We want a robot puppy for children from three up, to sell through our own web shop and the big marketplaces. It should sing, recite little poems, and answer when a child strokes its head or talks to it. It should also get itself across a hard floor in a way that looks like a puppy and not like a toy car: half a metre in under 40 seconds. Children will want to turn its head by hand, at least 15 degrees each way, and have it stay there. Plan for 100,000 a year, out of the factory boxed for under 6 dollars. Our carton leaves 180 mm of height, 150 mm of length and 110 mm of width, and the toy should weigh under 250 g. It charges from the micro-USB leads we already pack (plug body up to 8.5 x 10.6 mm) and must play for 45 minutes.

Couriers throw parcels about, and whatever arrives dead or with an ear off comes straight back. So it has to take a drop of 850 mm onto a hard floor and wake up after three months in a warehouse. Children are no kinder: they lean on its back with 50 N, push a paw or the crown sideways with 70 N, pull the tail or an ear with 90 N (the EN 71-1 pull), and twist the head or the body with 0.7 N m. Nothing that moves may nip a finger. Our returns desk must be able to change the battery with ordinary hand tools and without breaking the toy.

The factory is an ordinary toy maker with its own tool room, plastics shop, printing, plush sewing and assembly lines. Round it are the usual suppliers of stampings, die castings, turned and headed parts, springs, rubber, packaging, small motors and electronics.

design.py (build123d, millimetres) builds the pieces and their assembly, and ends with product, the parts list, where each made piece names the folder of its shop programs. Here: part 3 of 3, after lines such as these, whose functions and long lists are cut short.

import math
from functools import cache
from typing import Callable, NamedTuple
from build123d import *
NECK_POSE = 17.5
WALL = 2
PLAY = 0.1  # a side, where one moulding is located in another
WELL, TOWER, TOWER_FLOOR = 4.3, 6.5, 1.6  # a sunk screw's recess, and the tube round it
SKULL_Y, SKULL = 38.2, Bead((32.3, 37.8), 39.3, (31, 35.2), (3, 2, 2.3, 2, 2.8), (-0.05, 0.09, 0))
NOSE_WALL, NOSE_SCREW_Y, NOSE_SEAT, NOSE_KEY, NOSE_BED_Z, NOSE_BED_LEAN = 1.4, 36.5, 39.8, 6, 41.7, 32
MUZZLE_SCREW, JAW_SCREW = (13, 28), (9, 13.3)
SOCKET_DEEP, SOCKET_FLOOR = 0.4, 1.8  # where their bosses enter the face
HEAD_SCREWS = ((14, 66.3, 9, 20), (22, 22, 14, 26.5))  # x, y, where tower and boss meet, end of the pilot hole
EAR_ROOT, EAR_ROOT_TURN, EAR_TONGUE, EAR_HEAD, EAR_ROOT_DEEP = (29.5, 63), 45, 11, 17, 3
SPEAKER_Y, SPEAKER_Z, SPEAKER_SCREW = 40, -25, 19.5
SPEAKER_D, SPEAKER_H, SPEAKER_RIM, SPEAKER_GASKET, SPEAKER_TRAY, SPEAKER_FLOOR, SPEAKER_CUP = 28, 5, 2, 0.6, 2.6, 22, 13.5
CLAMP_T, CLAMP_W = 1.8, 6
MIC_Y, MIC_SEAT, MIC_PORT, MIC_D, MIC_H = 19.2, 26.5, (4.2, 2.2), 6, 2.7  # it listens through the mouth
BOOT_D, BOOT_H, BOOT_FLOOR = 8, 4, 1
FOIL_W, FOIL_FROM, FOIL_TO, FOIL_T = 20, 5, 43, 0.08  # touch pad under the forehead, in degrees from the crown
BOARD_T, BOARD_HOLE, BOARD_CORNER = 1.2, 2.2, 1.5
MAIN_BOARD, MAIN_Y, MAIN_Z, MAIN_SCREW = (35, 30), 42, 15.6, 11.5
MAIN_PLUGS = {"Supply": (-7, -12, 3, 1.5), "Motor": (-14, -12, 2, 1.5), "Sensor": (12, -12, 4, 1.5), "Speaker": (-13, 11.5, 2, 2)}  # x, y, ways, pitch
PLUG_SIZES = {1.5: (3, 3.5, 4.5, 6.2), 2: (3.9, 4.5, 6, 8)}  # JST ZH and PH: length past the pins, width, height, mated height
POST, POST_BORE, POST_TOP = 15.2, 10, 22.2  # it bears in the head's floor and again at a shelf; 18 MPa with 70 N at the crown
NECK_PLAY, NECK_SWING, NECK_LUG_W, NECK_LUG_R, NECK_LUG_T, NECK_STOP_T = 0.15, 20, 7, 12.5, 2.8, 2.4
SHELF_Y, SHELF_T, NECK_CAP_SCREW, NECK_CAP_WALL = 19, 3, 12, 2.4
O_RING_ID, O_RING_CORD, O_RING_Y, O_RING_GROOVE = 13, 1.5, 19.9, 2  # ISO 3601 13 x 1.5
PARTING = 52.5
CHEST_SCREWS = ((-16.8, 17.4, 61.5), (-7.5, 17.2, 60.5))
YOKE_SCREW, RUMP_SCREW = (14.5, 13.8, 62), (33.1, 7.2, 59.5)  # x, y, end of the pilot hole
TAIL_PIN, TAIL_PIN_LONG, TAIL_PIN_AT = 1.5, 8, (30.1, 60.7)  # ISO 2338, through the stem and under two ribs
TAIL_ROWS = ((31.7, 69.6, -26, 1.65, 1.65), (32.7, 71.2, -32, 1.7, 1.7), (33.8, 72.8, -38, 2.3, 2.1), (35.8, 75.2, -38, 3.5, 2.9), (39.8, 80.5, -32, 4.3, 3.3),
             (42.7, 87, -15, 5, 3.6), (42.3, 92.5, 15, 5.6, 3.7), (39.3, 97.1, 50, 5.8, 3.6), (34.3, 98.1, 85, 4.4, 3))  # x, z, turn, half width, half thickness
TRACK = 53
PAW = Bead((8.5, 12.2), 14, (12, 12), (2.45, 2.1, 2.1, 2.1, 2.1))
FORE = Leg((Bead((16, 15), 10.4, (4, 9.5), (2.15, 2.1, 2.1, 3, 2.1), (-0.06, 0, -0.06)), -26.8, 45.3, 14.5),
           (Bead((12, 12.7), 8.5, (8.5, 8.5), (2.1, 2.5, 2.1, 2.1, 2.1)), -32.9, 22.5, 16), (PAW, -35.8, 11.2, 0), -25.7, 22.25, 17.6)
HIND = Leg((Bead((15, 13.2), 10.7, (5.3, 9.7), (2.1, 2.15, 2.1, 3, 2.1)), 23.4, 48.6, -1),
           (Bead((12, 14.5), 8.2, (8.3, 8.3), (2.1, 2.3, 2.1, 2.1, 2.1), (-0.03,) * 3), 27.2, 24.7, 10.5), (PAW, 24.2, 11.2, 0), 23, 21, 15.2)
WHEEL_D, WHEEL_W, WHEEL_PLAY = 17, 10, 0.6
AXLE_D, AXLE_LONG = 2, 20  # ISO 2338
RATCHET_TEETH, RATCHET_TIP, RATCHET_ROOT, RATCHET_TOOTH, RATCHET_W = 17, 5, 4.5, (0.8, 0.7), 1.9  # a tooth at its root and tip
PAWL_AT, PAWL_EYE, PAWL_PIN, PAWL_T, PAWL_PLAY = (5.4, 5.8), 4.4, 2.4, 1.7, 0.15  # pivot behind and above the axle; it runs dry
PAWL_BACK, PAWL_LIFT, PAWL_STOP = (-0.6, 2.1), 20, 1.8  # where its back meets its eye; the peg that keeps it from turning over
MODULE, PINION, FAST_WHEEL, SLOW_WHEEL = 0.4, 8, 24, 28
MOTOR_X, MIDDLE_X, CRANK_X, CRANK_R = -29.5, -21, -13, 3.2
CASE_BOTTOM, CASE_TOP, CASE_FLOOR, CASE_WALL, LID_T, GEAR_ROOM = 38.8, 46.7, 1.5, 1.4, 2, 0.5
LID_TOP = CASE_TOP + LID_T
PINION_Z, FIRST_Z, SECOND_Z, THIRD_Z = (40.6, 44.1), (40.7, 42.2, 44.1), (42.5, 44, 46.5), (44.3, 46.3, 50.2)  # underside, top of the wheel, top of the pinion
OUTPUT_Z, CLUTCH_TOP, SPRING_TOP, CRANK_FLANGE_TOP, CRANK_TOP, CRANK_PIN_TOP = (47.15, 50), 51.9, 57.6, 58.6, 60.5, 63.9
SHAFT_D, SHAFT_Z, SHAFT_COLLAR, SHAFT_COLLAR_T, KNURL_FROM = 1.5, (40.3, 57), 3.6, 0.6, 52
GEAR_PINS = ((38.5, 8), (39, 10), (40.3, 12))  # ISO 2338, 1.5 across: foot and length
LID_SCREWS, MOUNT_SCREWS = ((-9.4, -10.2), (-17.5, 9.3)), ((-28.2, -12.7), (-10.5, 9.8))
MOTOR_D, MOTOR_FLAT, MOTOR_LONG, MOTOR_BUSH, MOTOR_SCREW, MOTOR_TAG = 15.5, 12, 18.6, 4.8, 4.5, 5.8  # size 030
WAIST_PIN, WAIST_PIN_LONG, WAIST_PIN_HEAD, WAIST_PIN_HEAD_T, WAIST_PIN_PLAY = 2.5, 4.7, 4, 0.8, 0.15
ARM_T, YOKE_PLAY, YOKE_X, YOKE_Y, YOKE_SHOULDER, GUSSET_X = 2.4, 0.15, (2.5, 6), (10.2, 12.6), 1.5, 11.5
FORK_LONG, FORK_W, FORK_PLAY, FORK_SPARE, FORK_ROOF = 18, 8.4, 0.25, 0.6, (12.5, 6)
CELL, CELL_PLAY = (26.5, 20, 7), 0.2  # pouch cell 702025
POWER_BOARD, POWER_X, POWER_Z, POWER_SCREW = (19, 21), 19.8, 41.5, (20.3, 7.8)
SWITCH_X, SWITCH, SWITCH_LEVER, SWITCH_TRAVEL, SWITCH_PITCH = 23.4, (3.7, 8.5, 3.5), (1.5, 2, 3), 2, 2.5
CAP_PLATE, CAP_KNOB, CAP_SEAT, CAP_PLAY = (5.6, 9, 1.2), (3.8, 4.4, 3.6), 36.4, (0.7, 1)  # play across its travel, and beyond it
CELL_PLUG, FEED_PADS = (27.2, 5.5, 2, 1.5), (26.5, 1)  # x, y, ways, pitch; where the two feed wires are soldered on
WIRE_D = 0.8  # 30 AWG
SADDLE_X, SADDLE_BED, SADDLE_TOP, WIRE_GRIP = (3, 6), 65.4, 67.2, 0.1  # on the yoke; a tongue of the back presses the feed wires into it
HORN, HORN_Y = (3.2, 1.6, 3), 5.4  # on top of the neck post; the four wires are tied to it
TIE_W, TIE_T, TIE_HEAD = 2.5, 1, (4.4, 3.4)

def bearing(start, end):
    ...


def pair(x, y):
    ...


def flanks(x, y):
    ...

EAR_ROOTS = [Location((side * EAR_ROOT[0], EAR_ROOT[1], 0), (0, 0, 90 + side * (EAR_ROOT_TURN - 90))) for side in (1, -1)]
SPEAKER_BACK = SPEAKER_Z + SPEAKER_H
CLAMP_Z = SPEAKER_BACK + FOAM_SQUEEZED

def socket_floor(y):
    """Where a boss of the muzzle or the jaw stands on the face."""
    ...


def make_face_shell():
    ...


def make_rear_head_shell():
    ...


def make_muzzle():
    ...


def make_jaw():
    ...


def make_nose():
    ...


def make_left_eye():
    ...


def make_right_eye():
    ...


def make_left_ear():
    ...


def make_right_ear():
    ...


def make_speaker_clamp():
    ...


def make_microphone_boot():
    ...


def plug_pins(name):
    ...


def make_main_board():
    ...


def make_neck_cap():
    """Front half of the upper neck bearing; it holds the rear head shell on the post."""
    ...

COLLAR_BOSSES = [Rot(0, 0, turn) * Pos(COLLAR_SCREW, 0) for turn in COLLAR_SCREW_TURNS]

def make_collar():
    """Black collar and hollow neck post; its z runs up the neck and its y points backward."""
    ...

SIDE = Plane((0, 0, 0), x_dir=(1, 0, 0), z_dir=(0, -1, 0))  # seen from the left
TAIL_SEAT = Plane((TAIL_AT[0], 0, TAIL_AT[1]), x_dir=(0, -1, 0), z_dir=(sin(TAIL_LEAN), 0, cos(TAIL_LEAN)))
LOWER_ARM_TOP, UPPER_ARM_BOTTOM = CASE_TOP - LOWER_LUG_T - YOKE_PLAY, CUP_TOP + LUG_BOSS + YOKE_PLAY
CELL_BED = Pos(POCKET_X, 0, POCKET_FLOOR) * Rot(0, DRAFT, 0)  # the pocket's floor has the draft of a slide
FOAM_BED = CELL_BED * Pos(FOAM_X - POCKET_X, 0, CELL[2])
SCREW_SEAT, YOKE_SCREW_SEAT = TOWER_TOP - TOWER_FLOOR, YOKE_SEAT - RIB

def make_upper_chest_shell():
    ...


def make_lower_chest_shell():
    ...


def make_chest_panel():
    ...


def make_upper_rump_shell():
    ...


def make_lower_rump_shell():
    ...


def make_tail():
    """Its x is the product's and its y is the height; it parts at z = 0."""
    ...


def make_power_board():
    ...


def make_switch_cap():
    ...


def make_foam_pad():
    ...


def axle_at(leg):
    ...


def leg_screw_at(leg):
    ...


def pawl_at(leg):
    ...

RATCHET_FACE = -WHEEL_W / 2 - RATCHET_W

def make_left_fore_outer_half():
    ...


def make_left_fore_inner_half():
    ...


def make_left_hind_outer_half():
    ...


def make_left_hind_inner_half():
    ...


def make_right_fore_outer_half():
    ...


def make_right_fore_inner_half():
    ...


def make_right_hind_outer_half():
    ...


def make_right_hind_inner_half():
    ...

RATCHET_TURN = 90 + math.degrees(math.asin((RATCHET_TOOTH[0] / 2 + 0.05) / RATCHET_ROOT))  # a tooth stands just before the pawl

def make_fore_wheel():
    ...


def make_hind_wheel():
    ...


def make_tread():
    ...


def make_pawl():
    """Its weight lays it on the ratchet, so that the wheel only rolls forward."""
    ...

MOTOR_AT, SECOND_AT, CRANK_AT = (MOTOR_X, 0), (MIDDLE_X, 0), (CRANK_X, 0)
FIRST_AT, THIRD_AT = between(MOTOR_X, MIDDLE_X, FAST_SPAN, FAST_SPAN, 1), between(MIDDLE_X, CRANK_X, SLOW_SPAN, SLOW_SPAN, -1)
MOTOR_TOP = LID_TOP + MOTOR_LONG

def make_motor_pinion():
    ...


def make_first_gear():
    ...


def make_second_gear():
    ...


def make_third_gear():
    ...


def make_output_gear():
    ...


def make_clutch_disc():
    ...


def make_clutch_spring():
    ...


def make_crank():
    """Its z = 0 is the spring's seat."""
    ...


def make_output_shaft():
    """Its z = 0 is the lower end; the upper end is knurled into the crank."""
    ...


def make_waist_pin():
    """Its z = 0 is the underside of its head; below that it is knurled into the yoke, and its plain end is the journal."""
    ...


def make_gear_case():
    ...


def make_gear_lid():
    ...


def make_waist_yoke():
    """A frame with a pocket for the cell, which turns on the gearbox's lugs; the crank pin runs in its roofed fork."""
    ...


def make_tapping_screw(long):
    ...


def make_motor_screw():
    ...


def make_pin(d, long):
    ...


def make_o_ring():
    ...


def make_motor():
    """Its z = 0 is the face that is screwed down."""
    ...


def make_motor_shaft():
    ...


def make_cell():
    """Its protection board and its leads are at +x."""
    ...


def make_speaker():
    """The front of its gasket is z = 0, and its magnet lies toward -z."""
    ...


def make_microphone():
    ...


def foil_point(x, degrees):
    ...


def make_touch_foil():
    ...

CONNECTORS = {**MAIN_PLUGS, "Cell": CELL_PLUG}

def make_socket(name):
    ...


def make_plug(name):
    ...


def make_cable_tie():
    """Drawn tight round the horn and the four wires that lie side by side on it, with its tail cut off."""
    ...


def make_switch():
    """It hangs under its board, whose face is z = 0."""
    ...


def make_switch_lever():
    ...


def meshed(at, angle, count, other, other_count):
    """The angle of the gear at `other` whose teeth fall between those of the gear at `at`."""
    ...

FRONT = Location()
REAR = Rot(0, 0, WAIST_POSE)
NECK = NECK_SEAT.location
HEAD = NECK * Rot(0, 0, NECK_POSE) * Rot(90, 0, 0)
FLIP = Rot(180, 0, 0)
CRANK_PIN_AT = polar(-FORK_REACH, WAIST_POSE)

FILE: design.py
SWING = 2 * math.asin(CRANK_R / -CRANK_X) - (FORK_PLAY + 2 * PLAY + WAIST_PIN_PLAY) / -CRANK_X  # of the waist, less the play of fork, crank and pins
STROKE = TRACK * SWING * FORE.paw[1] / (FORE.paw[1] - HIND.paw[1])  # of a hind wheel, in one wiggle
CLICK = math.pi * WHEEL_D / RATCHET_TEETH
STRIDE = STROKE // CLICK * CLICK  # what its pawl keeps of that
CRANK_TURN = bearing(CRANK_AT, CRANK_PIN_AT)
THIRD_TURN = meshed(CRANK_AT, CRANK_TURN, SLOW_WHEEL, THIRD_AT, PINION)
SECOND_TURN = meshed(THIRD_AT, THIRD_TURN, SLOW_WHEEL, SECOND_AT, PINION)
FIRST_TURN = meshed(SECOND_AT, SECOND_TURN, FAST_WHEEL, FIRST_AT, PINION)
MOTOR_TURN = meshed(FIRST_AT, FIRST_TURN, FAST_WHEEL, MOTOR_AT, PINION)
CRANK = Pos(*CRANK_AT) * Rot(0, 0, CRANK_TURN)
MAIN = HEAD * Pos(0, MAIN_Y, MAIN_Z) * Rot(0, 180, 0)
SOCKETS = {**{name: MAIN * Pos(x, y, BOARD_T) for name, (x, y, _, _) in MAIN_PLUGS.items()}, "Cell": REAR * Pos(*CELL_PLUG[:2], POWER_Z + BOARD_T) * Rot(0, 0, 90)}
BATTERY = REAR * CELL_BED * Pos(CELL_PLAY + CELL[0] / 2, 0)
SPEAKER = HEAD * Pos(0, SPEAKER_Y, SPEAKER_Z) * Rot(0, 180, 0)
LEVER = REAR * Pos(SWITCH_X, -SWITCH_TRAVEL / 2)
LEGS = {f"{hand} {end}": (leg, side, body, frame * Pos(0, side * TRACK / 2) * SIDE.location)
        for end, leg, body, frame in (("fore", FORE, "front", FRONT), ("hind", HIND, "rear", REAR)) for hand, side in (("Left", -1), ("Right", 1))}


def outward(side):
    """Turns a part of a left leg round for a right one."""
    return Rot(0, 90 + 90 * side, 0)


WHEELS = [frame * Pos(*axle_at(leg)) * Rot(0, 0, (1 + side) * (RATCHET_TURN - 90)) * outward(side) for leg, side, _, frame in LEGS.values()]


def point(frame, *xyz):
    return [round(v, 3) for v in (frame * Pos(*xyz)).position]


def way(frame, *xyz):
    return [round(v, 4) for v in ((frame * Pos(*xyz)).position - frame.position).normalized()]


def moves(frame, *steps):
    return [[round(v, 3) for v in (frame * Pos(*step)).position - frame.position] for step in steps]


def copies(name, count, first=1):
    return [f"{name}-{k}" for k in range(first, first + count)]


if __name__ == "__main__":
    screw, long_screw = make_tapping_screw(6), make_tapping_screw(8)
    fore_wheel, hind_wheel, tread, pawl, axle = make_fore_wheel(), make_hind_wheel(), make_tread(), make_pawl(), make_pin(AXLE_D, AXLE_LONG)
    waist_pin, motor_screw, foam_pad = make_waist_pin(), make_motor_screw(), make_foam_pad()
    assembly = Compound(children=[
        make_lower_chest_shell(),  # Lower chest shell-1
        make_upper_chest_shell(),  # Upper chest shell-1
        make_chest_panel(),  # Chest panel-1
        *[Pos(*at, SCREW_SEAT) * FLIP * long_screw for x, y, _ in CHEST_SCREWS for at in flanks(x, y)],  # Chest screw
        NECK * make_collar(),  # Collar-1
        *[NECK * boss * Pos(0, 0, -WALL) * FLIP * screw for boss in COLLAR_BOSSES],  # Collar screw
        NECK * Pos(0, 0, O_RING_Y) * make_o_ring(),  # Neck O-ring-1

        NECK * Pos(0, HORN_Y - WIRE_D / 2, POST_TOP + PLAY) * make_cable_tie(),  # Cable tie-1
        make_gear_case(),  # Gear case-1
        make_gear_lid(),  # Gear lid-1
        *[Pos(*at, LID_TOP) * screw for at in (*LID_SCREWS, *MOUNT_SCREWS)],  # Gearbox screw
        Pos(*MOTOR_AT, LID_TOP) * make_motor(),  # Motor-1
        Pos(*MOTOR_AT, LID_TOP) * make_motor_shaft(),  # Motor shaft-1
        *[Pos(*at, CASE_TOP) * FLIP * motor_screw for at in flanks(MOTOR_X, MOTOR_SCREW)],  # Motor screw
        Pos(*MOTOR_AT, PINION_Z[0]) * Rot(0, 0, MOTOR_TURN) * make_motor_pinion(),  # Motor pinion-1
        Pos(*FIRST_AT, FIRST_Z[0]) * Rot(0, 0, FIRST_TURN) * make_first_gear(),  # First gear-1
        Pos(*SECOND_AT, SECOND_Z[0]) * Rot(0, 0, SECOND_TURN) * make_second_gear(),  # Second gear-1
        Pos(*THIRD_AT, THIRD_Z[0]) * Rot(0, 0, THIRD_TURN) * make_third_gear(),  # Third gear-1
        Pos(*FIRST_AT, GEAR_PINS[0][0]) * make_pin(SHAFT_D, GEAR_PINS[0][1]),  # First pin-1
        Pos(*SECOND_AT, GEAR_PINS[1][0]) * make_pin(SHAFT_D, GEAR_PINS[1][1]),  # Second pin-1
        Pos(*THIRD_AT, GEAR_PINS[2][0]) * make_pin(SHAFT_D, GEAR_PINS[2][1]),  # Third pin-1
        CRANK * Pos(0, 0, SHAFT_Z[0]) * make_output_shaft(),  # Output shaft-1
        CRANK * Pos(0, 0, OUTPUT_Z[0]) * make_output_gear(),  # Output gear-1
        CRANK * Pos(0, 0, OUTPUT_Z[1]) * make_clutch_disc(),  # Clutch disc-1
        CRANK * Pos(0, 0, CLUTCH_TOP) * make_clutch_spring(),  # Clutch spring-1
        CRANK * Pos(0, 0, SPRING_TOP) * make_crank(),  # Crank-1
        REAR * make_waist_yoke(),  # Waist yoke-1
        *[place * waist_pin for place in (Pos(0, 0, LOWER_ARM_TOP - ARM_T) * FLIP, Pos(0, 0, UPPER_ARM_BOTTOM + ARM_T))],  # Waist pin
        REAR * make_lower_rump_shell(),  # Lower rump shell-1
        REAR * make_upper_rump_shell(),  # Upper rump shell-1
        *[REAR * Pos(*at, z) * FLIP * long_screw for (x, y, _), z in ((YOKE_SCREW, YOKE_SCREW_SEAT), (RUMP_SCREW, SCREW_SEAT)) for at in flanks(x, y)],  # Rump screw
        REAR * SIDE.location * make_tail(),  # Tail-1
        REAR * SIDE.location * Pos(*TAIL_PIN_AT, -TAIL_PIN_LONG / 2) * make_pin(TAIL_PIN, TAIL_PIN_LONG),  # Tail pin-1
        BATTERY * make_cell(),  # Battery-1
        REAR * FOAM_BED * foam_pad,  # Foam pad-1
        REAR * Pos(POWER_X, 0, POWER_Z + BOARD_T) * FLIP * make_power_board(),  # Power board-1
        *[REAR * Pos(*at, POWER_Z + BOARD_T) * screw for at in flanks(*POWER_SCREW)],  # Power board screw
        REAR * Pos(SWITCH_X, 0, POWER_Z) * make_switch(),  # Slide switch-1
        LEVER * Pos(0, 0, POWER_Z) * make_switch_lever(),  # Switch lever-1
        LEVER * Pos(0, 0, CAP_SEAT) * make_switch_cap(),  # Switch cap-1
        SOCKETS["Cell"] * make_socket("Cell"),  # Cell socket-1
        SOCKETS["Cell"] * make_plug("Cell"),  # Cell plug-1
        LEGS["Left fore"][3] * make_left_fore_outer_half(),  # Left fore outer half-1
        LEGS["Left fore"][3] * make_left_fore_inner_half(),  # Left fore inner half-1
        LEGS["Right fore"][3] * make_right_fore_outer_half(),  # Right fore outer half-1
        LEGS["Right fore"][3] * make_right_fore_inner_half(),  # Right fore inner half-1
        LEGS["Left hind"][3] * make_left_hind_outer_half(),  # Left hind outer half-1
        LEGS["Left hind"][3] * make_left_hind_inner_half(),  # Left hind inner half-1
        LEGS["Right hind"][3] * make_right_hind_outer_half(),  # Right hind outer half-1
        LEGS["Right hind"][3] * make_right_hind_inner_half(),  # Right hind inner half-1
        *[frame * Pos(*leg_screw_at(leg)) * outward(side) * Pos(0, 0, -TOWER_FLOOR) * FLIP * screw for leg, side, _, frame in LEGS.values()],  # Leg screw
        *[place * fore_wheel for place in WHEELS[:2]],  # Fore wheel
        *[place * hind_wheel for place in WHEELS[2:]],  # Hind wheel
        *[frame * Pos(*axle_at(leg)) * tread for leg, _, _, frame in LEGS.values() if leg is HIND],  # Tread
        *[place * Pos(0, 0, -AXLE_LONG / 2) * axle for place in WHEELS],  # Axle
        *[frame * Pos(*pawl_at(leg), -side * (RATCHET_FACE - PLAY + PAWL_T / 2)) * pawl for leg, side, _, frame in LEGS.values()],  # Pawl
        HEAD * make_face_shell(),  # Face shell-1
        HEAD * make_rear_head_shell(),  # Rear head shell-1
        *[HEAD * Pos(*at, tip - TOWER_FLOOR) * FLIP * long_screw for x, y, tip, _ in HEAD_SCREWS for at in pair(x, y)],  # Head screw
        HEAD * Pos(0, SHELF_Y) * make_neck_cap(),  # Neck cap-1
        *[HEAD * Pos(*at, NECK_CAP_WALL) * long_screw for at in pair(NECK_CAP_SCREW, SHELF_Y)],  # Neck cap screw
        HEAD * make_muzzle(),  # Muzzle-1
        HEAD * make_jaw(),  # Jaw-1
        *[HEAD * Pos(*at, socket_floor(y) - SOCKET_FLOOR) * FLIP * screw for x, y in (MUZZLE_SCREW, JAW_SCREW) for at in pair(x, y)],  # Snout screw
        HEAD * make_nose(),  # Nose-1
        HEAD * Pos(0, NOSE_SCREW_Y, NOSE_SEAT - SOCKET_FLOOR) * FLIP * screw,  # Nose screw-1
        HEAD * make_left_eye(),  # Left eye-1
        HEAD * make_right_eye(),  # Right eye-1
        HEAD * make_left_ear(),  # Left ear-1
        HEAD * make_right_ear(),  # Right ear-1
        SPEAKER * make_speaker(),  # Speaker-1
        HEAD * Pos(0, SPEAKER_Y, SPEAKER_BACK) * foam_pad,  # Foam pad-2
        HEAD * Pos(0, SPEAKER_Y, CLAMP_Z) * make_speaker_clamp(),  # Speaker clamp-1
        *[HEAD * Pos(*at, CLAMP_Z + CLAMP_T) * screw for at in pair(SPEAKER_SCREW, SPEAKER_Y)],  # Speaker screw
        HEAD * Pos(0, MIC_Y, MIC_SEAT) * make_microphone_boot(),  # Microphone boot-1
        HEAD * Pos(0, MIC_Y, MIC_SEAT - BOOT_FLOOR) * make_microphone(),  # Microphone-1
        HEAD * make_touch_foil(),  # Touch sensor foil-1
        MAIN * make_main_board(),  # Main board-1
        *[MAIN * Pos(*at, BOARD_T) * screw for at in flanks(0, MAIN_SCREW)],  # Main board screw
        SOCKETS["Supply"] * make_socket("Supply"),  # Supply socket-1
        SOCKETS["Supply"] * make_plug("Supply"),  # Supply plug-1
        SOCKETS["Motor"] * make_socket("Motor"),  # Motor socket-1
        SOCKETS["Motor"] * make_plug("Motor"),  # Motor plug-1
        SOCKETS["Sensor"] * make_socket("Sensor"),  # Sensor socket-1
        SOCKETS["Sensor"] * make_plug("Sensor"),  # Sensor plug-1
        SOCKETS["Speaker"] * make_socket("Speaker"),  # Speaker socket-1
        SOCKETS["Speaker"] * make_plug("Speaker"),  # Speaker plug-1
    ])

    WHITE, BLUE, BLACK, LILAC, NATURAL = "#f2f2f8 plastic", "#0a9cf0 plastic", "#121216 plastic", "#c3aaf0 plastic", "#efeadc plastic"
    ABS, POM = "ABS", "acetal (POM)"
    MADE = {
        **dict.fromkeys(("Face shell", "Rear head shell", "Upper chest shell", "Lower chest shell", "Upper rump shell", "Lower rump shell", "Switch cap",
                         "Speaker clamp", "Neck cap"), (ABS, WHITE)),
        **dict.fromkeys(("Muzzle", "Jaw", *(f"{name} {half} half" for name in LEGS for half in ("outer", "inner"))), (ABS, BLUE)),
        **dict.fromkeys(("Nose", "Left eye", "Right eye", "Collar"), (ABS, BLACK)),
        "Chest panel": (ABS, LILAC),
        **dict.fromkeys(("Left ear", "Right ear", "Tail"), ("TPE", BLUE)),  # a firm grade, 90 Shore A
        **dict.fromkeys(("Fore wheel", "Hind wheel"), (POM, BLUE)),
        **dict.fromkeys(("Pawl", "Clutch disc", "Crank", "Waist yoke", "Gear case", "Gear lid"), (POM, NATURAL)),
        **dict.fromkeys(("Motor pinion", "First gear", "Second gear", "Third gear", "Output gear"), ("PA6", NATURAL)),
        "Tread": ("TPE", "black rubber"), "Microphone boot": ("TPE", "black rubber"), "Foam pad": ("foam", "dark grey foam"),
        **dict.fromkeys(("Output shaft", "Waist pin"), ("cold-heading steel C10C", "nickel")), "Clutch spring": ("spring steel", "steel"),
        "Main board": ("FR4", "green"), "Power board": ("FR4", "green")}
    MOTOR = "brushed DC motor 030, 3.7 V, 9000 rpm, 0.6 mN m, knurled shaft, with suppression capacitor"
    SLIDE = "slide switch SS-12D00, SPDT 8.5 x 3.7, 0.5 A"
    LEG_HALVES = {body: [f"{name} {half} half-1" for name, (_, _, on, _) in LEGS.items() if on == body for half in ("outer", "inner")] for body in ("front", "rear")}
    ROLLERS = [*copies("Fore wheel", 2), *copies("Hind wheel", 2)]
    HEAD_SOCKETS, HEAD_PLUGS = ([f"{name} {part}-1" for name in MAIN_PLUGS] for part in ("socket", "plug"))
    Z, DOWN_Z = [0, 0, 1], [0, 0, -1]
    AHEAD, BEHIND, UP_NECK = way(HEAD, 0, 0, 1), way(HEAD, 0, 0, -1), way(NECK, 0, 0, 1)

    def put(names, side=None, travel=25):
        return {"put": [names] if isinstance(names, str) else names, **({"from": side, "travel": travel} if side else {})}

    def at(body, frame, xyz, heading):
        return [body, point(frame, *xyz), way(frame, *heading)]

    def into_plug(name, pin):
        return at("head", MAIN, (*plug_pins(name)[pin], BOARD_T + PLUG_SIZES[MAIN_PLUGS[name][3]][3]), (0, 0, -1))

    def wire(colour, *through):
        return {"d": WIRE_D, "finish": f"{colour} plastic", "through": list(through)}

    def up_neck(x, y):
        """From the foot of the neck to the horn."""
        tied = HORN_Y - (HORN[1] + WIRE_D) / 2
        return [at("front", NECK, place, (0, 0, 1)) for place in ((x, y, 0), (x, tied, POST_TOP - 1), (x, tied, POST_TOP + HORN[2]))]

    def cell_lead(colour, side):
        x, y, _, pitch = CELL_PLUG
        return wire(colour, at("rear", BATTERY, (CELL[0] / 2, side * 0.6 - 7.5, CELL[2] / 2), (1, 0, 0)), at("rear", REAR, (30.2 - side * 0.5, -2.5, 54.4), (0, 1, 0)),
                    at("rear", REAR, (29.8 - side * 0.5, 2 + side * 0.7, 54.4), (-0.2, 1, -0.1)),
                    at("rear", SOCKETS["Cell"], (side * pitch / 2, 0, PLUG_SIZES[pitch][3]), (0, 0, -1)))

    def feed(colour, side, pin):
        gripped = [at("rear", REAR, (x, side * WIRE_D / 2, SADDLE_BED + WIRE_D / 2), (-1, 0, 0)) for x in SADDLE_X[::-1]]
        return wire(colour, at("rear", REAR, (FEED_PADS[0], side * FEED_PADS[1], POWER_Z + BOARD_T), (0, 0, 1)), at("rear", REAR, (25.6, side * 0.9, 57), (-0.1, 0, 1)),
                    at("rear", REAR, (18, side * 0.7, 65), (-1, 0, 0.2)), *gripped, at("front", FRONT, (-7, side * 0.6, 66.8), (-1, 0, 0.15)),
                    at("front", FRONT, (-17, side * 0.6, 67.5), (-1, 0, 0.2)), *up_neck(-side * WIRE_D / 2, 2.5),
                    at("head", HEAD, (0.5 - side * 0.6, 44, -4), (0.1, 1, 0)), at("head", HEAD, (5 - side * 0.6, 50 - side * 0.9, -2), (1, 0, 0.1)),
                    at("head", HEAD, (8 - side * 0.8, 42, -0.5), (0, -1, 0)), into_plug("Supply", pin))

    def motor_lead(colour, side, pin):
        return wire(colour, at("front", FRONT, (MOTOR_X, side * MOTOR_TAG, MOTOR_TOP + 1.1), (0.6, -side, 0)), *up_neck(-side * 1.5 * WIRE_D, -1.2),
                    at("head", HEAD, (3 - side, 40, -8), (0.3, 1, 0)), at("head", HEAD, (9.5, 47 + side, -6), (1, 0, 0.2)),
                    at("head", HEAD, (14 + side * 0.7, 41, -1.5), (0, -1, 0.2)), into_plug("Motor", pin))

    def speaker_lead(colour, side, pin):
        return wire(colour, at("head", SPEAKER, (side * 1.35, -(SPEAKER_FLOOR + SPEAKER_CUP) / 4, -SPEAKER_TRAY - 1.3), (0, 0, -1)),
                    at("head", HEAD, (-9 - side * 0.6, 35, -10), (-0.8, 1, 0.2)), at("head", HEAD, (-10 - side * 0.6, 52, -7), (0.3, 1, 0.1)),
                    at("head", HEAD, (2, 59 + side * 0.6, -4), (1, 0, 0.1)), into_plug("Speaker", pin))

    def microphone_lead(colour, side, pin):
        return wire(colour, at("head", HEAD, (side * 1.1, MIC_Y, MIC_SEAT - BOOT_FLOOR - MIC_H - 0.2), (0, 0, -1)),
                    at("head", HEAD, (side - 4, 24, 13), (-0.4, 0.2, -1)), at("head", HEAD, (side * 0.8 - 8.5, 25.5, 3.5), (-0.5, 0.6, -0.6)), into_plug("Sensor", pin))

    def leg_steps(k, name):
        _, side, _, frame = LEGS[name]
        out, inward = way(frame, 0, 0, -side), way(frame, 0, 0, side)
        tyre = [{"group": f"wheel {k}", "steps": [put(ROLLERS[k - 1]), {"put": [f"Tread-{k - 2}"], "from": out, "travel": 12}]}] if k > 2 else []
        return [*tyre, {"group": f"leg {k}", "steps": [
            put(f"{name} inner half-1"), put(f"Axle-{k}", out), put(f"Pawl-{k}", out), put(f"@wheel {k}" if tyre else ROLLERS[k - 1], out),
            put(f"{name} outer half-1", out), put(f"Leg screw-{k}", inward)]}, {"put": [f"@leg {k}"], "path": moves(frame, (0, 4.5, 0), (0, 0, -side * 30))}]

    product = {
        "name": "Interactive robot puppy toy",
        "yearly": 100000,
        "pieces": {
            **{name: {"folder": name.lower().replace(" ", "_"), "material": material, "finish": finish} for name, (material, finish) in MADE.items()},
            **{f"{name} screw": {"bought": "TAPPING 2x8"} for name in ("Chest", "Rump", "Head", "Neck cap")},
            **{f"{name} screw": {"bought": "TAPPING 2x6"} for name in ("Collar", "Gearbox", "Power board", "Leg", "Snout", "Nose", "Speaker", "Main board")},
            "Motor screw": {"bought": "ISO7045 M1.6x4"},  # ordered with a nylon locking patch
            **{f"{name} pin": {"bought": f"ISO2338 {SHAFT_D}x{long}"} for name, (_, long) in zip(("First", "Second", "Third"), GEAR_PINS)},
            "Axle": {"bought": f"ISO2338 {AXLE_D}x{AXLE_LONG}"},
            "Tail pin": {"bought": f"ISO2338 {TAIL_PIN}x{TAIL_PIN_LONG}"},
            "Neck O-ring": {"bought": f"ORING {O_RING_ID}x{O_RING_CORD}"},
            "Cable tie": {"bought": f"nylon cable tie {TIE_W} x 60", "material": "PA6", "finish": NATURAL, "grams": 0.06},
            "Motor": {"bought": MOTOR, "material": "steel", "finish": "zinc steel", "grams": 10.5,
                      "threads": [{"male": False, "d": 1.6, "pitch": 0.35, "from": [x, y, 0], "to": [x, y, 2.5]} for x, y in flanks(0, MOTOR_SCREW)]},
            "Motor shaft": {"bought": MOTOR, "material": "steel", "finish": "steel", "grams": 0.35},
            "Battery": {"bought": "lithium polymer pouch cell 702025, 3.7 V, 300 mAh, with protection board and leads", "material": "aluminium", "finish": "silver", "grams": 7},
            "Slide switch": {"bought": SLIDE, "material": "steel", "finish": "zinc steel", "grams": 0.3},
            "Switch lever": {"bought": SLIDE, "material": POM, "finish": BLACK, "grams": 0.02},
            "Speaker": {"bought": "loudspeaker 28 mm, 8 ohm, 0.5 W", "material": "steel", "finish": "zinc steel", "grams": 5.5},
            "Microphone": {"bought": "electret microphone 6 x 2.7, solder pads", "material": "aluminium", "finish": "aluminium", "grams": 0.2},
            "Touch sensor foil": {"bought": "self-adhesive copper foil tape, 20 mm wide", "material": "copper", "finish": "copper", "grams": 0.2, "flexible": True},
            **{f"{name} {part}": {"bought": f"JST {'ZH' if pitch < 2 else 'PH'} {ways}-way {part}, 1 A", "material": "PA6", "finish": NATURAL, "grams": 0.1}
               for name, (_, _, ways, pitch) in CONNECTORS.items() for part in ("socket", "plug")}},
        "bodies": {
            "front": ["Lower chest shell-1"],
            "rear": ["Lower rump shell-1", "Upper rump shell-1", *copies("Rump screw", 4), "Waist yoke-1", *copies("Waist pin", 2), "Tail-1", "Tail pin-1", "Battery-1",
                     "Foam pad-1", "Cell socket-1", "Cell plug-1", "Power board-1", *copies("Power board screw", 2), "Slide switch-1", *LEG_HALVES["rear"],
                     *copies("Leg screw", 2, 3), *copies("Axle", 2, 3)],
            "head": ["Face shell-1", "Rear head shell-1", *copies("Head screw", 4), "Muzzle-1", "Jaw-1", *copies("Snout screw", 4), "Nose-1", "Nose screw-1",
                     "Left eye-1", "Right eye-1", "Left ear-1", "Right ear-1", "Speaker-1", "Foam pad-2", "Speaker clamp-1", *copies("Speaker screw", 2), "Microphone boot-1",
                     "Microphone-1", "Touch sensor foil-1", "Main board-1", *copies("Main board screw", 2), *HEAD_SOCKETS, *HEAD_PLUGS, "Neck cap-1",
                     *copies("Neck cap screw", 2)],
            # The output gear is free on its shaft and drives through the clutch; it is listed with the crank, as when the clutch holds
            "crank": ["Crank-1", "Output shaft-1", "Output gear-1", "Clutch disc-1", "Clutch spring-1"],
            "third gear": ["Third gear-1"], "second gear": ["Second gear-1"], "first gear": ["First gear-1"], "rotor": ["Motor shaft-1", "Motor pinion-1"],
            "slider": ["Switch lever-1", "Switch cap-1"],
            **{f"{name.lower()} wheel": [ROLLERS[k], *([f"Tread-{k - 1}"] if k > 1 else [])] for k, name in enumerate(LEGS)},
            **{f"{name.lower()} pawl": [f"Pawl-{k}"] for k, name in enumerate(LEGS, 1)}},
        "joins": [
            ["Left eye-1", "Face shell-1", "glue"], ["Right eye-1", "Face shell-1", "glue"], ["Touch sensor foil-1", "Face shell-1", "glue"],
            ["Microphone boot-1", "Face shell-1", "press"], ["Microphone-1", "Microphone boot-1", "press"],
            *[[f"{name} socket-1", "Main board-1", "solder"] for name in MAIN_PLUGS], ["Slide switch-1", "Power board-1", "solder"],
            ["Cell socket-1", "Power board-1", "solder"], *[[f"{name} plug-1", f"{name} socket-1", "press"] for name in CONNECTORS],
            ["Left ear-1", "Rear head shell-1", "press"], ["Right ear-1", "Rear head shell-1", "press"], ["Tail pin-1", "Tail-1", "press"],
            ["Cable tie-1", "Collar-1", "tie"], ["Chest panel-1", "Lower chest shell-1", "glue"], ["Foam pad-1", "Battery-1", "glue"],
            ["Foam pad-2", "Speaker-1", "glue"], ["Foam pad-2", "Speaker clamp-1", "glue"],  # double-sided foam tape; on the cell its upper liner stays on
            # Gear pins and axles are only pushed in snug; blind holes trap them at both ends
            *[[f"{name} pin-1", "Gear case-1", "press"] for name in ("First", "Second", "Third")],
            *[[f"Axle-{k}", f"{name} inner half-1", "press"] for k, name in enumerate(LEGS, 1)],
            ["Motor pinion-1", "Motor shaft-1", "press"], ["Output shaft-1", "Crank-1", "press"],
            *[[pin, "Waist yoke-1", "press"] for pin in copies("Waist pin", 2)],
            *[[f"{name} inner half-1", f"{name} outer half-1", "glue"] for name in LEGS],
            *[[f"{name} inner half-1", f"Lower {'chest' if body == 'front' else 'rump'} shell-1", "glue"] for name, (_, _, body, _) in LEGS.items()],  # solvent cement
            *[[f"Tread-{k}", f"Hind wheel-{k}", "press"] for k in (1, 2)]],  # stretched into its groove
        "joints": [
            {"name": "crank", "type": "hinge", "on": "front", "moves": "crank", "at": [*CRANK_AT, OUTPUT_Z[1]], "axis": Z},
            {"name": "waist", "type": "hinge", "on": "front", "moves": "rear", "at": [0, 0, PARTING], "axis": Z},
            {"name": "neck", "type": "hinge", "on": "front", "moves": "head", "at": point(NECK, 0, 0, O_RING_Y), "axis": UP_NECK,
             "range": [-NECK_SWING - NECK_POSE, NECK_SWING - NECK_POSE], "holds_by": ["Neck O-ring-1", "Neck cap-1"]},
            *[{"name": name, "type": "hinge", "on": "front", "moves": name, "at": [*place, z[0]], "axis": Z}
              for name, place, z in (("third gear", THIRD_AT, THIRD_Z), ("second gear", SECOND_AT, SECOND_Z), ("first gear", FIRST_AT, FIRST_Z), ("rotor", MOTOR_AT, PINION_Z))],
            {"name": "power switch", "type": "slide", "on": "rear", "moves": "slider", "at": point(LEVER, 0, 0, POWER_Z - SWITCH[2]), "axis": way(REAR, 0, 1, 0),
             "range": [0, SWITCH_TRAVEL], "holds_by": ["Slide switch-1", "Switch lever-1"]},
            *[{"name": f"{name.lower()} wheel", "type": "hinge", "on": body, "moves": f"{name.lower()} wheel", "at": point(frame, *axle_at(leg)), "axis": way(frame, 0, 0, 1)}
              for name, (leg, _, body, frame) in LEGS.items()],
            *[{"name": f"{name.lower()} pawl", "type": "hinge", "on": body, "moves": f"{name.lower()} pawl", "at": point(frame, *pawl_at(leg), side * (WHEEL_W / 2 + 1)),
               "axis": way(frame, 0, 0, 1), "range": [-PAWL_LIFT, 1]} for name, (leg, side, body, frame) in LEGS.items()]],
        "stops": [*[{"joint": "neck", "at": end * NECK_SWING - NECK_POSE, "between": ["Rear head shell-1", "Collar-1"]} for end in (-1, 1)],
                  *[{"joint": "power switch", "at": end, "between": ["Switch lever-1", "Slide switch-1"]} for end in (0, SWITCH_TRAVEL)],
                  *[{"joint": f"{name.lower()} pawl", "at": -PAWL_LIFT, "between": [f"Pawl-{k}", f"{name} inner half-1"]} for k, name in enumerate(LEGS, 1)]],
        "loops": [{"between": ["rear", "crank"], "type": "slot", "at": [*CRANK_PIN_AT, UPPER_ARM_BOTTOM + ARM_T / 2], "axis": Z, "along": way(REAR, 1, 0, 0)}],
        "couples": [
            {"follows": "third gear", "drive": "crank", "ratio": -SLOW_WHEEL / PINION, "between": ["Third gear-1", "Output gear-1"]},
            {"follows": "second gear", "drive": "third gear", "ratio": -SLOW_WHEEL / PINION, "between": ["Second gear-1", "Third gear-1"]},
            {"follows": "first gear", "drive": "second gear", "ratio": -FAST_WHEEL / PINION, "between": ["First gear-1", "Second gear-1"]},
            {"follows": "rotor", "drive": "first gear", "ratio": -FAST_WHEEL / PINION, "between": ["Motor pinion-1", "First gear-1"]}],
        "followers": [{"joint": f"{name.lower()} pawl", "between": [f"Pawl-{k + 1}", ROLLERS[k]], "toward": 1} for k, name in enumerate(LEGS)],
        "rolls": {"along": [-1, 0, 0], "wheels": [[f"{name.lower()} wheel", copy] for name, copy in zip(LEGS, (*ROLLERS[:2], *copies("Tread", 2)))]},
        "drives": [{"joint": "crank", "by": ["Motor-1", "Motor shaft-1"], "rated": 0.04, "peak": 0.06, "speed": 490}],
        # USB, 5 V 0.15 A: micro-B socket on the power board, to its charger and the charge light
        # Cell, 3.7 V 300 mAh: cell plug on the power board, the slide switch, then two feed wires over the waist and up the neck to the supply plug (0.3 A running, 0.8 A at the start)
        # 3 V, 30 mA: regulator on the main board, for controller, flash and microphone amplifier
        # Motor, 0.5 A stalled: low-side transistor with a flyback diode on the main board; motor plug, two wires down the neck
        # Speaker, 0.5 W: class D amplifier on the main board; speaker plug, two wires
        # Microphone and touch foil: inputs of the controller; sensor plug, three wires
        # The leads in the head are long enough to be plugged in while the face lies beside the body
        "cables": [
            cell_lead("red", -1), cell_lead("black", 1), feed("red", -1, 0), feed("black", 1, 2), motor_lead("yellow", -1, 0), motor_lead("blue", 1, 1),
            speaker_lead("white", -1, 0), speaker_lead("grey", 1, 1), microphone_lead("red", 1, 0), microphone_lead("black", -1, 1),
            wire("green", at("head", HEAD, tuple(foil_point(-5, 2 * FOIL_FROM) - (0, FOIL_T, 0)), (0, -1, -0.2)), at("head", HEAD, (-14, 42, 1), (-0.1, -1, 0)),
                 into_plug("Sensor", 3))],
        "order": [
            {"group": "clutch", "steps": [put("Output shaft-1"), put("Output gear-1", Z), put("Clutch disc-1", Z), put("Clutch spring-1", Z), put("Crank-1", Z)]},
            {"group": "lid", "steps": [put("Gear lid-1"), put(["Motor-1", "Motor shaft-1"], Z), put(copies("Motor screw", 2), DOWN_Z), put("Motor pinion-1", DOWN_Z)]},
            {"group": "drive", "steps": [
                put("Gear case-1"), put(["First pin-1", "Second pin-1", "Third pin-1"], Z), put("First gear-1", Z), put("Second gear-1", Z), put("Third gear-1", Z),
                put("@clutch", Z), put("@lid", Z, 30), put(copies("Gearbox screw", 2), Z), put("Waist yoke-1", way(REAR, 1, 0, 0), 30),
                put("Waist pin-1", DOWN_Z), put("Waist pin-2", Z)]},
            {"group": "power", "steps": [put("Power board-1"), put(["Slide switch-1", "Switch lever-1"], DOWN_Z), put("Cell socket-1", Z)]},
            {"group": "belly", "steps": [put("Lower rump shell-1"), put("Switch cap-1", Z), put("@power", Z), put(copies("Power board screw", 2), Z)]},
            put("Lower chest shell-1"), put("Chest panel-1", [-1, 0, 0]), put("@belly", Z), put("@drive", Z, 35), put(copies("Gearbox screw", 2, 3), Z),
            {"put": ["Battery-1"], "path": moves(REAR, (10, 0, 0), (0, 0, 25))}, put("Cell plug-1", Z), put("Foam pad-1", Z),
            *[step for k, name in enumerate(LEGS, 1) for step in leg_steps(k, name)],
            {"group": "back", "steps": [put("Upper rump shell-1"), put("Tail-1", Z), {"put": ["Tail pin-1"], "path": moves(REAR, (0, 6.5, 0), (0, 0, -20))}]},
            put("@back", Z, 30), put(copies("Rump screw", 4), DOWN_Z),
            {"group": "shoulders", "steps": [put("Upper chest shell-1"), put("Collar-1", UP_NECK), put(copies("Collar screw", len(COLLAR_BOSSES)), way(NECK, 0, 0, -1)),
                                             {"put": ["Neck O-ring-1"], "in_place": "opened"}]},  # a closed ring, stretched over the post's end
            put("@shoulders", Z, 30), put(copies("Chest screw", 4), DOWN_Z), {"put": ["Cable tie-1"], "in_place": "tied"},
            {"group": "back of head", "steps": [put("Rear head shell-1"), put("Speaker-1", AHEAD, 45), put("Foam pad-2", AHEAD, 40), put("Speaker clamp-1", AHEAD, 40),
                                                put(copies("Speaker screw", 2), AHEAD, 45), put(["Left ear-1", "Right ear-1"], AHEAD)]},
            {"group": "snout", "steps": [put("Muzzle-1"), put("Nose-1", AHEAD), put("Nose screw-1", BEHIND)]},
            {"group": "controller", "steps": [put("Main board-1"), put(HEAD_SOCKETS, BEHIND)]},
            {"group": "sound sensor", "steps": [put("Microphone boot-1"), put("Microphone-1", BEHIND)]},
            {"group": "face", "steps": [
                put("Face shell-1"), put(["Left eye-1", "Right eye-1"], BEHIND, 40), put("@snout", AHEAD), put("Jaw-1", AHEAD), put(copies("Snout screw", 4), BEHIND, 40),
                put("@sound sensor", BEHIND, 35), {"put": ["Touch sensor foil-1"], "path": moves(HEAD, (0, -2, -1), (0, 0, -30))}, put("@controller", BEHIND),
                put(copies("Main board screw", 2), BEHIND), put(HEAD_PLUGS, BEHIND)]},
            {"put": ["@back of head"], "path": moves(HEAD, (0, 0, -14), (0, 40, 0))}, put("Neck cap-1", AHEAD), put(copies("Neck cap screw", 2), AHEAD),
            put("@face", AHEAD, 40), put(copies("Head screw", 4), BEHIND, 45)],
        "show": [{"move": {"power switch": SWITCH_TRAVEL}, "seconds": 0.4}, {"move": {"neck": -NECK_POSE}, "seconds": 0.7},
                 {"move": {"crank": 5 * 360, "roll": round(5 * STRIDE)}, "seconds": 3.7, "steady": True},
                 {"move": {"neck": -NECK_SWING - NECK_POSE}, "seconds": 0.6}, {"move": {"neck": 0}, "seconds": 0.8}],
        "spec": {"grams": 190, "size": [None, None, 160], "volts": 3.7, "watts": 1, "run_hours": 0.75, "use": "toy", "drop_mm": 850,
                 # A child leans on its back, pushes a paw or the crown aside, pulls the tail or an ear (EN 71-1), or forces its head or its waist
                 "loads": [{"on": "Upper rump shell-1", "newtons": 50, "way": DOWN_Z, "at": point(REAR, 10, 0, 71)},
                           {"on": "Left fore outer half-1", "newtons": 70, "way": [0, 1, 0], "at": point(LEGS["Left fore"][3], *FORE.paw[1:3], PAW.depth[1])},
                           {"on": "Rear head shell-1", "newtons": 70, "way": way(HEAD, 1, 0, 0), "at": point(HEAD, 0, SKULL_Y + SKULL.length[1], -2)},
                           {"on": "Tail-1", "newtons": 90, "way": way(REAR * TAIL_SEAT.location, 0, 0, 1), "at": point(REAR, TAIL_ROWS[3][0], 0, TAIL_ROWS[3][1])},
                           {"on": "Left ear-1", "newtons": 90, "way": way(HEAD * EAR_ROOTS[0], 1, 0, 0), "at": point(HEAD * EAR_ROOTS[0], 8, 0, -EAR_ROOT_DEEP / 2)},
                           {"joint": "neck", "newton_metres": 0.7}, {"joint": "waist", "newton_metres": 0.7}]}}
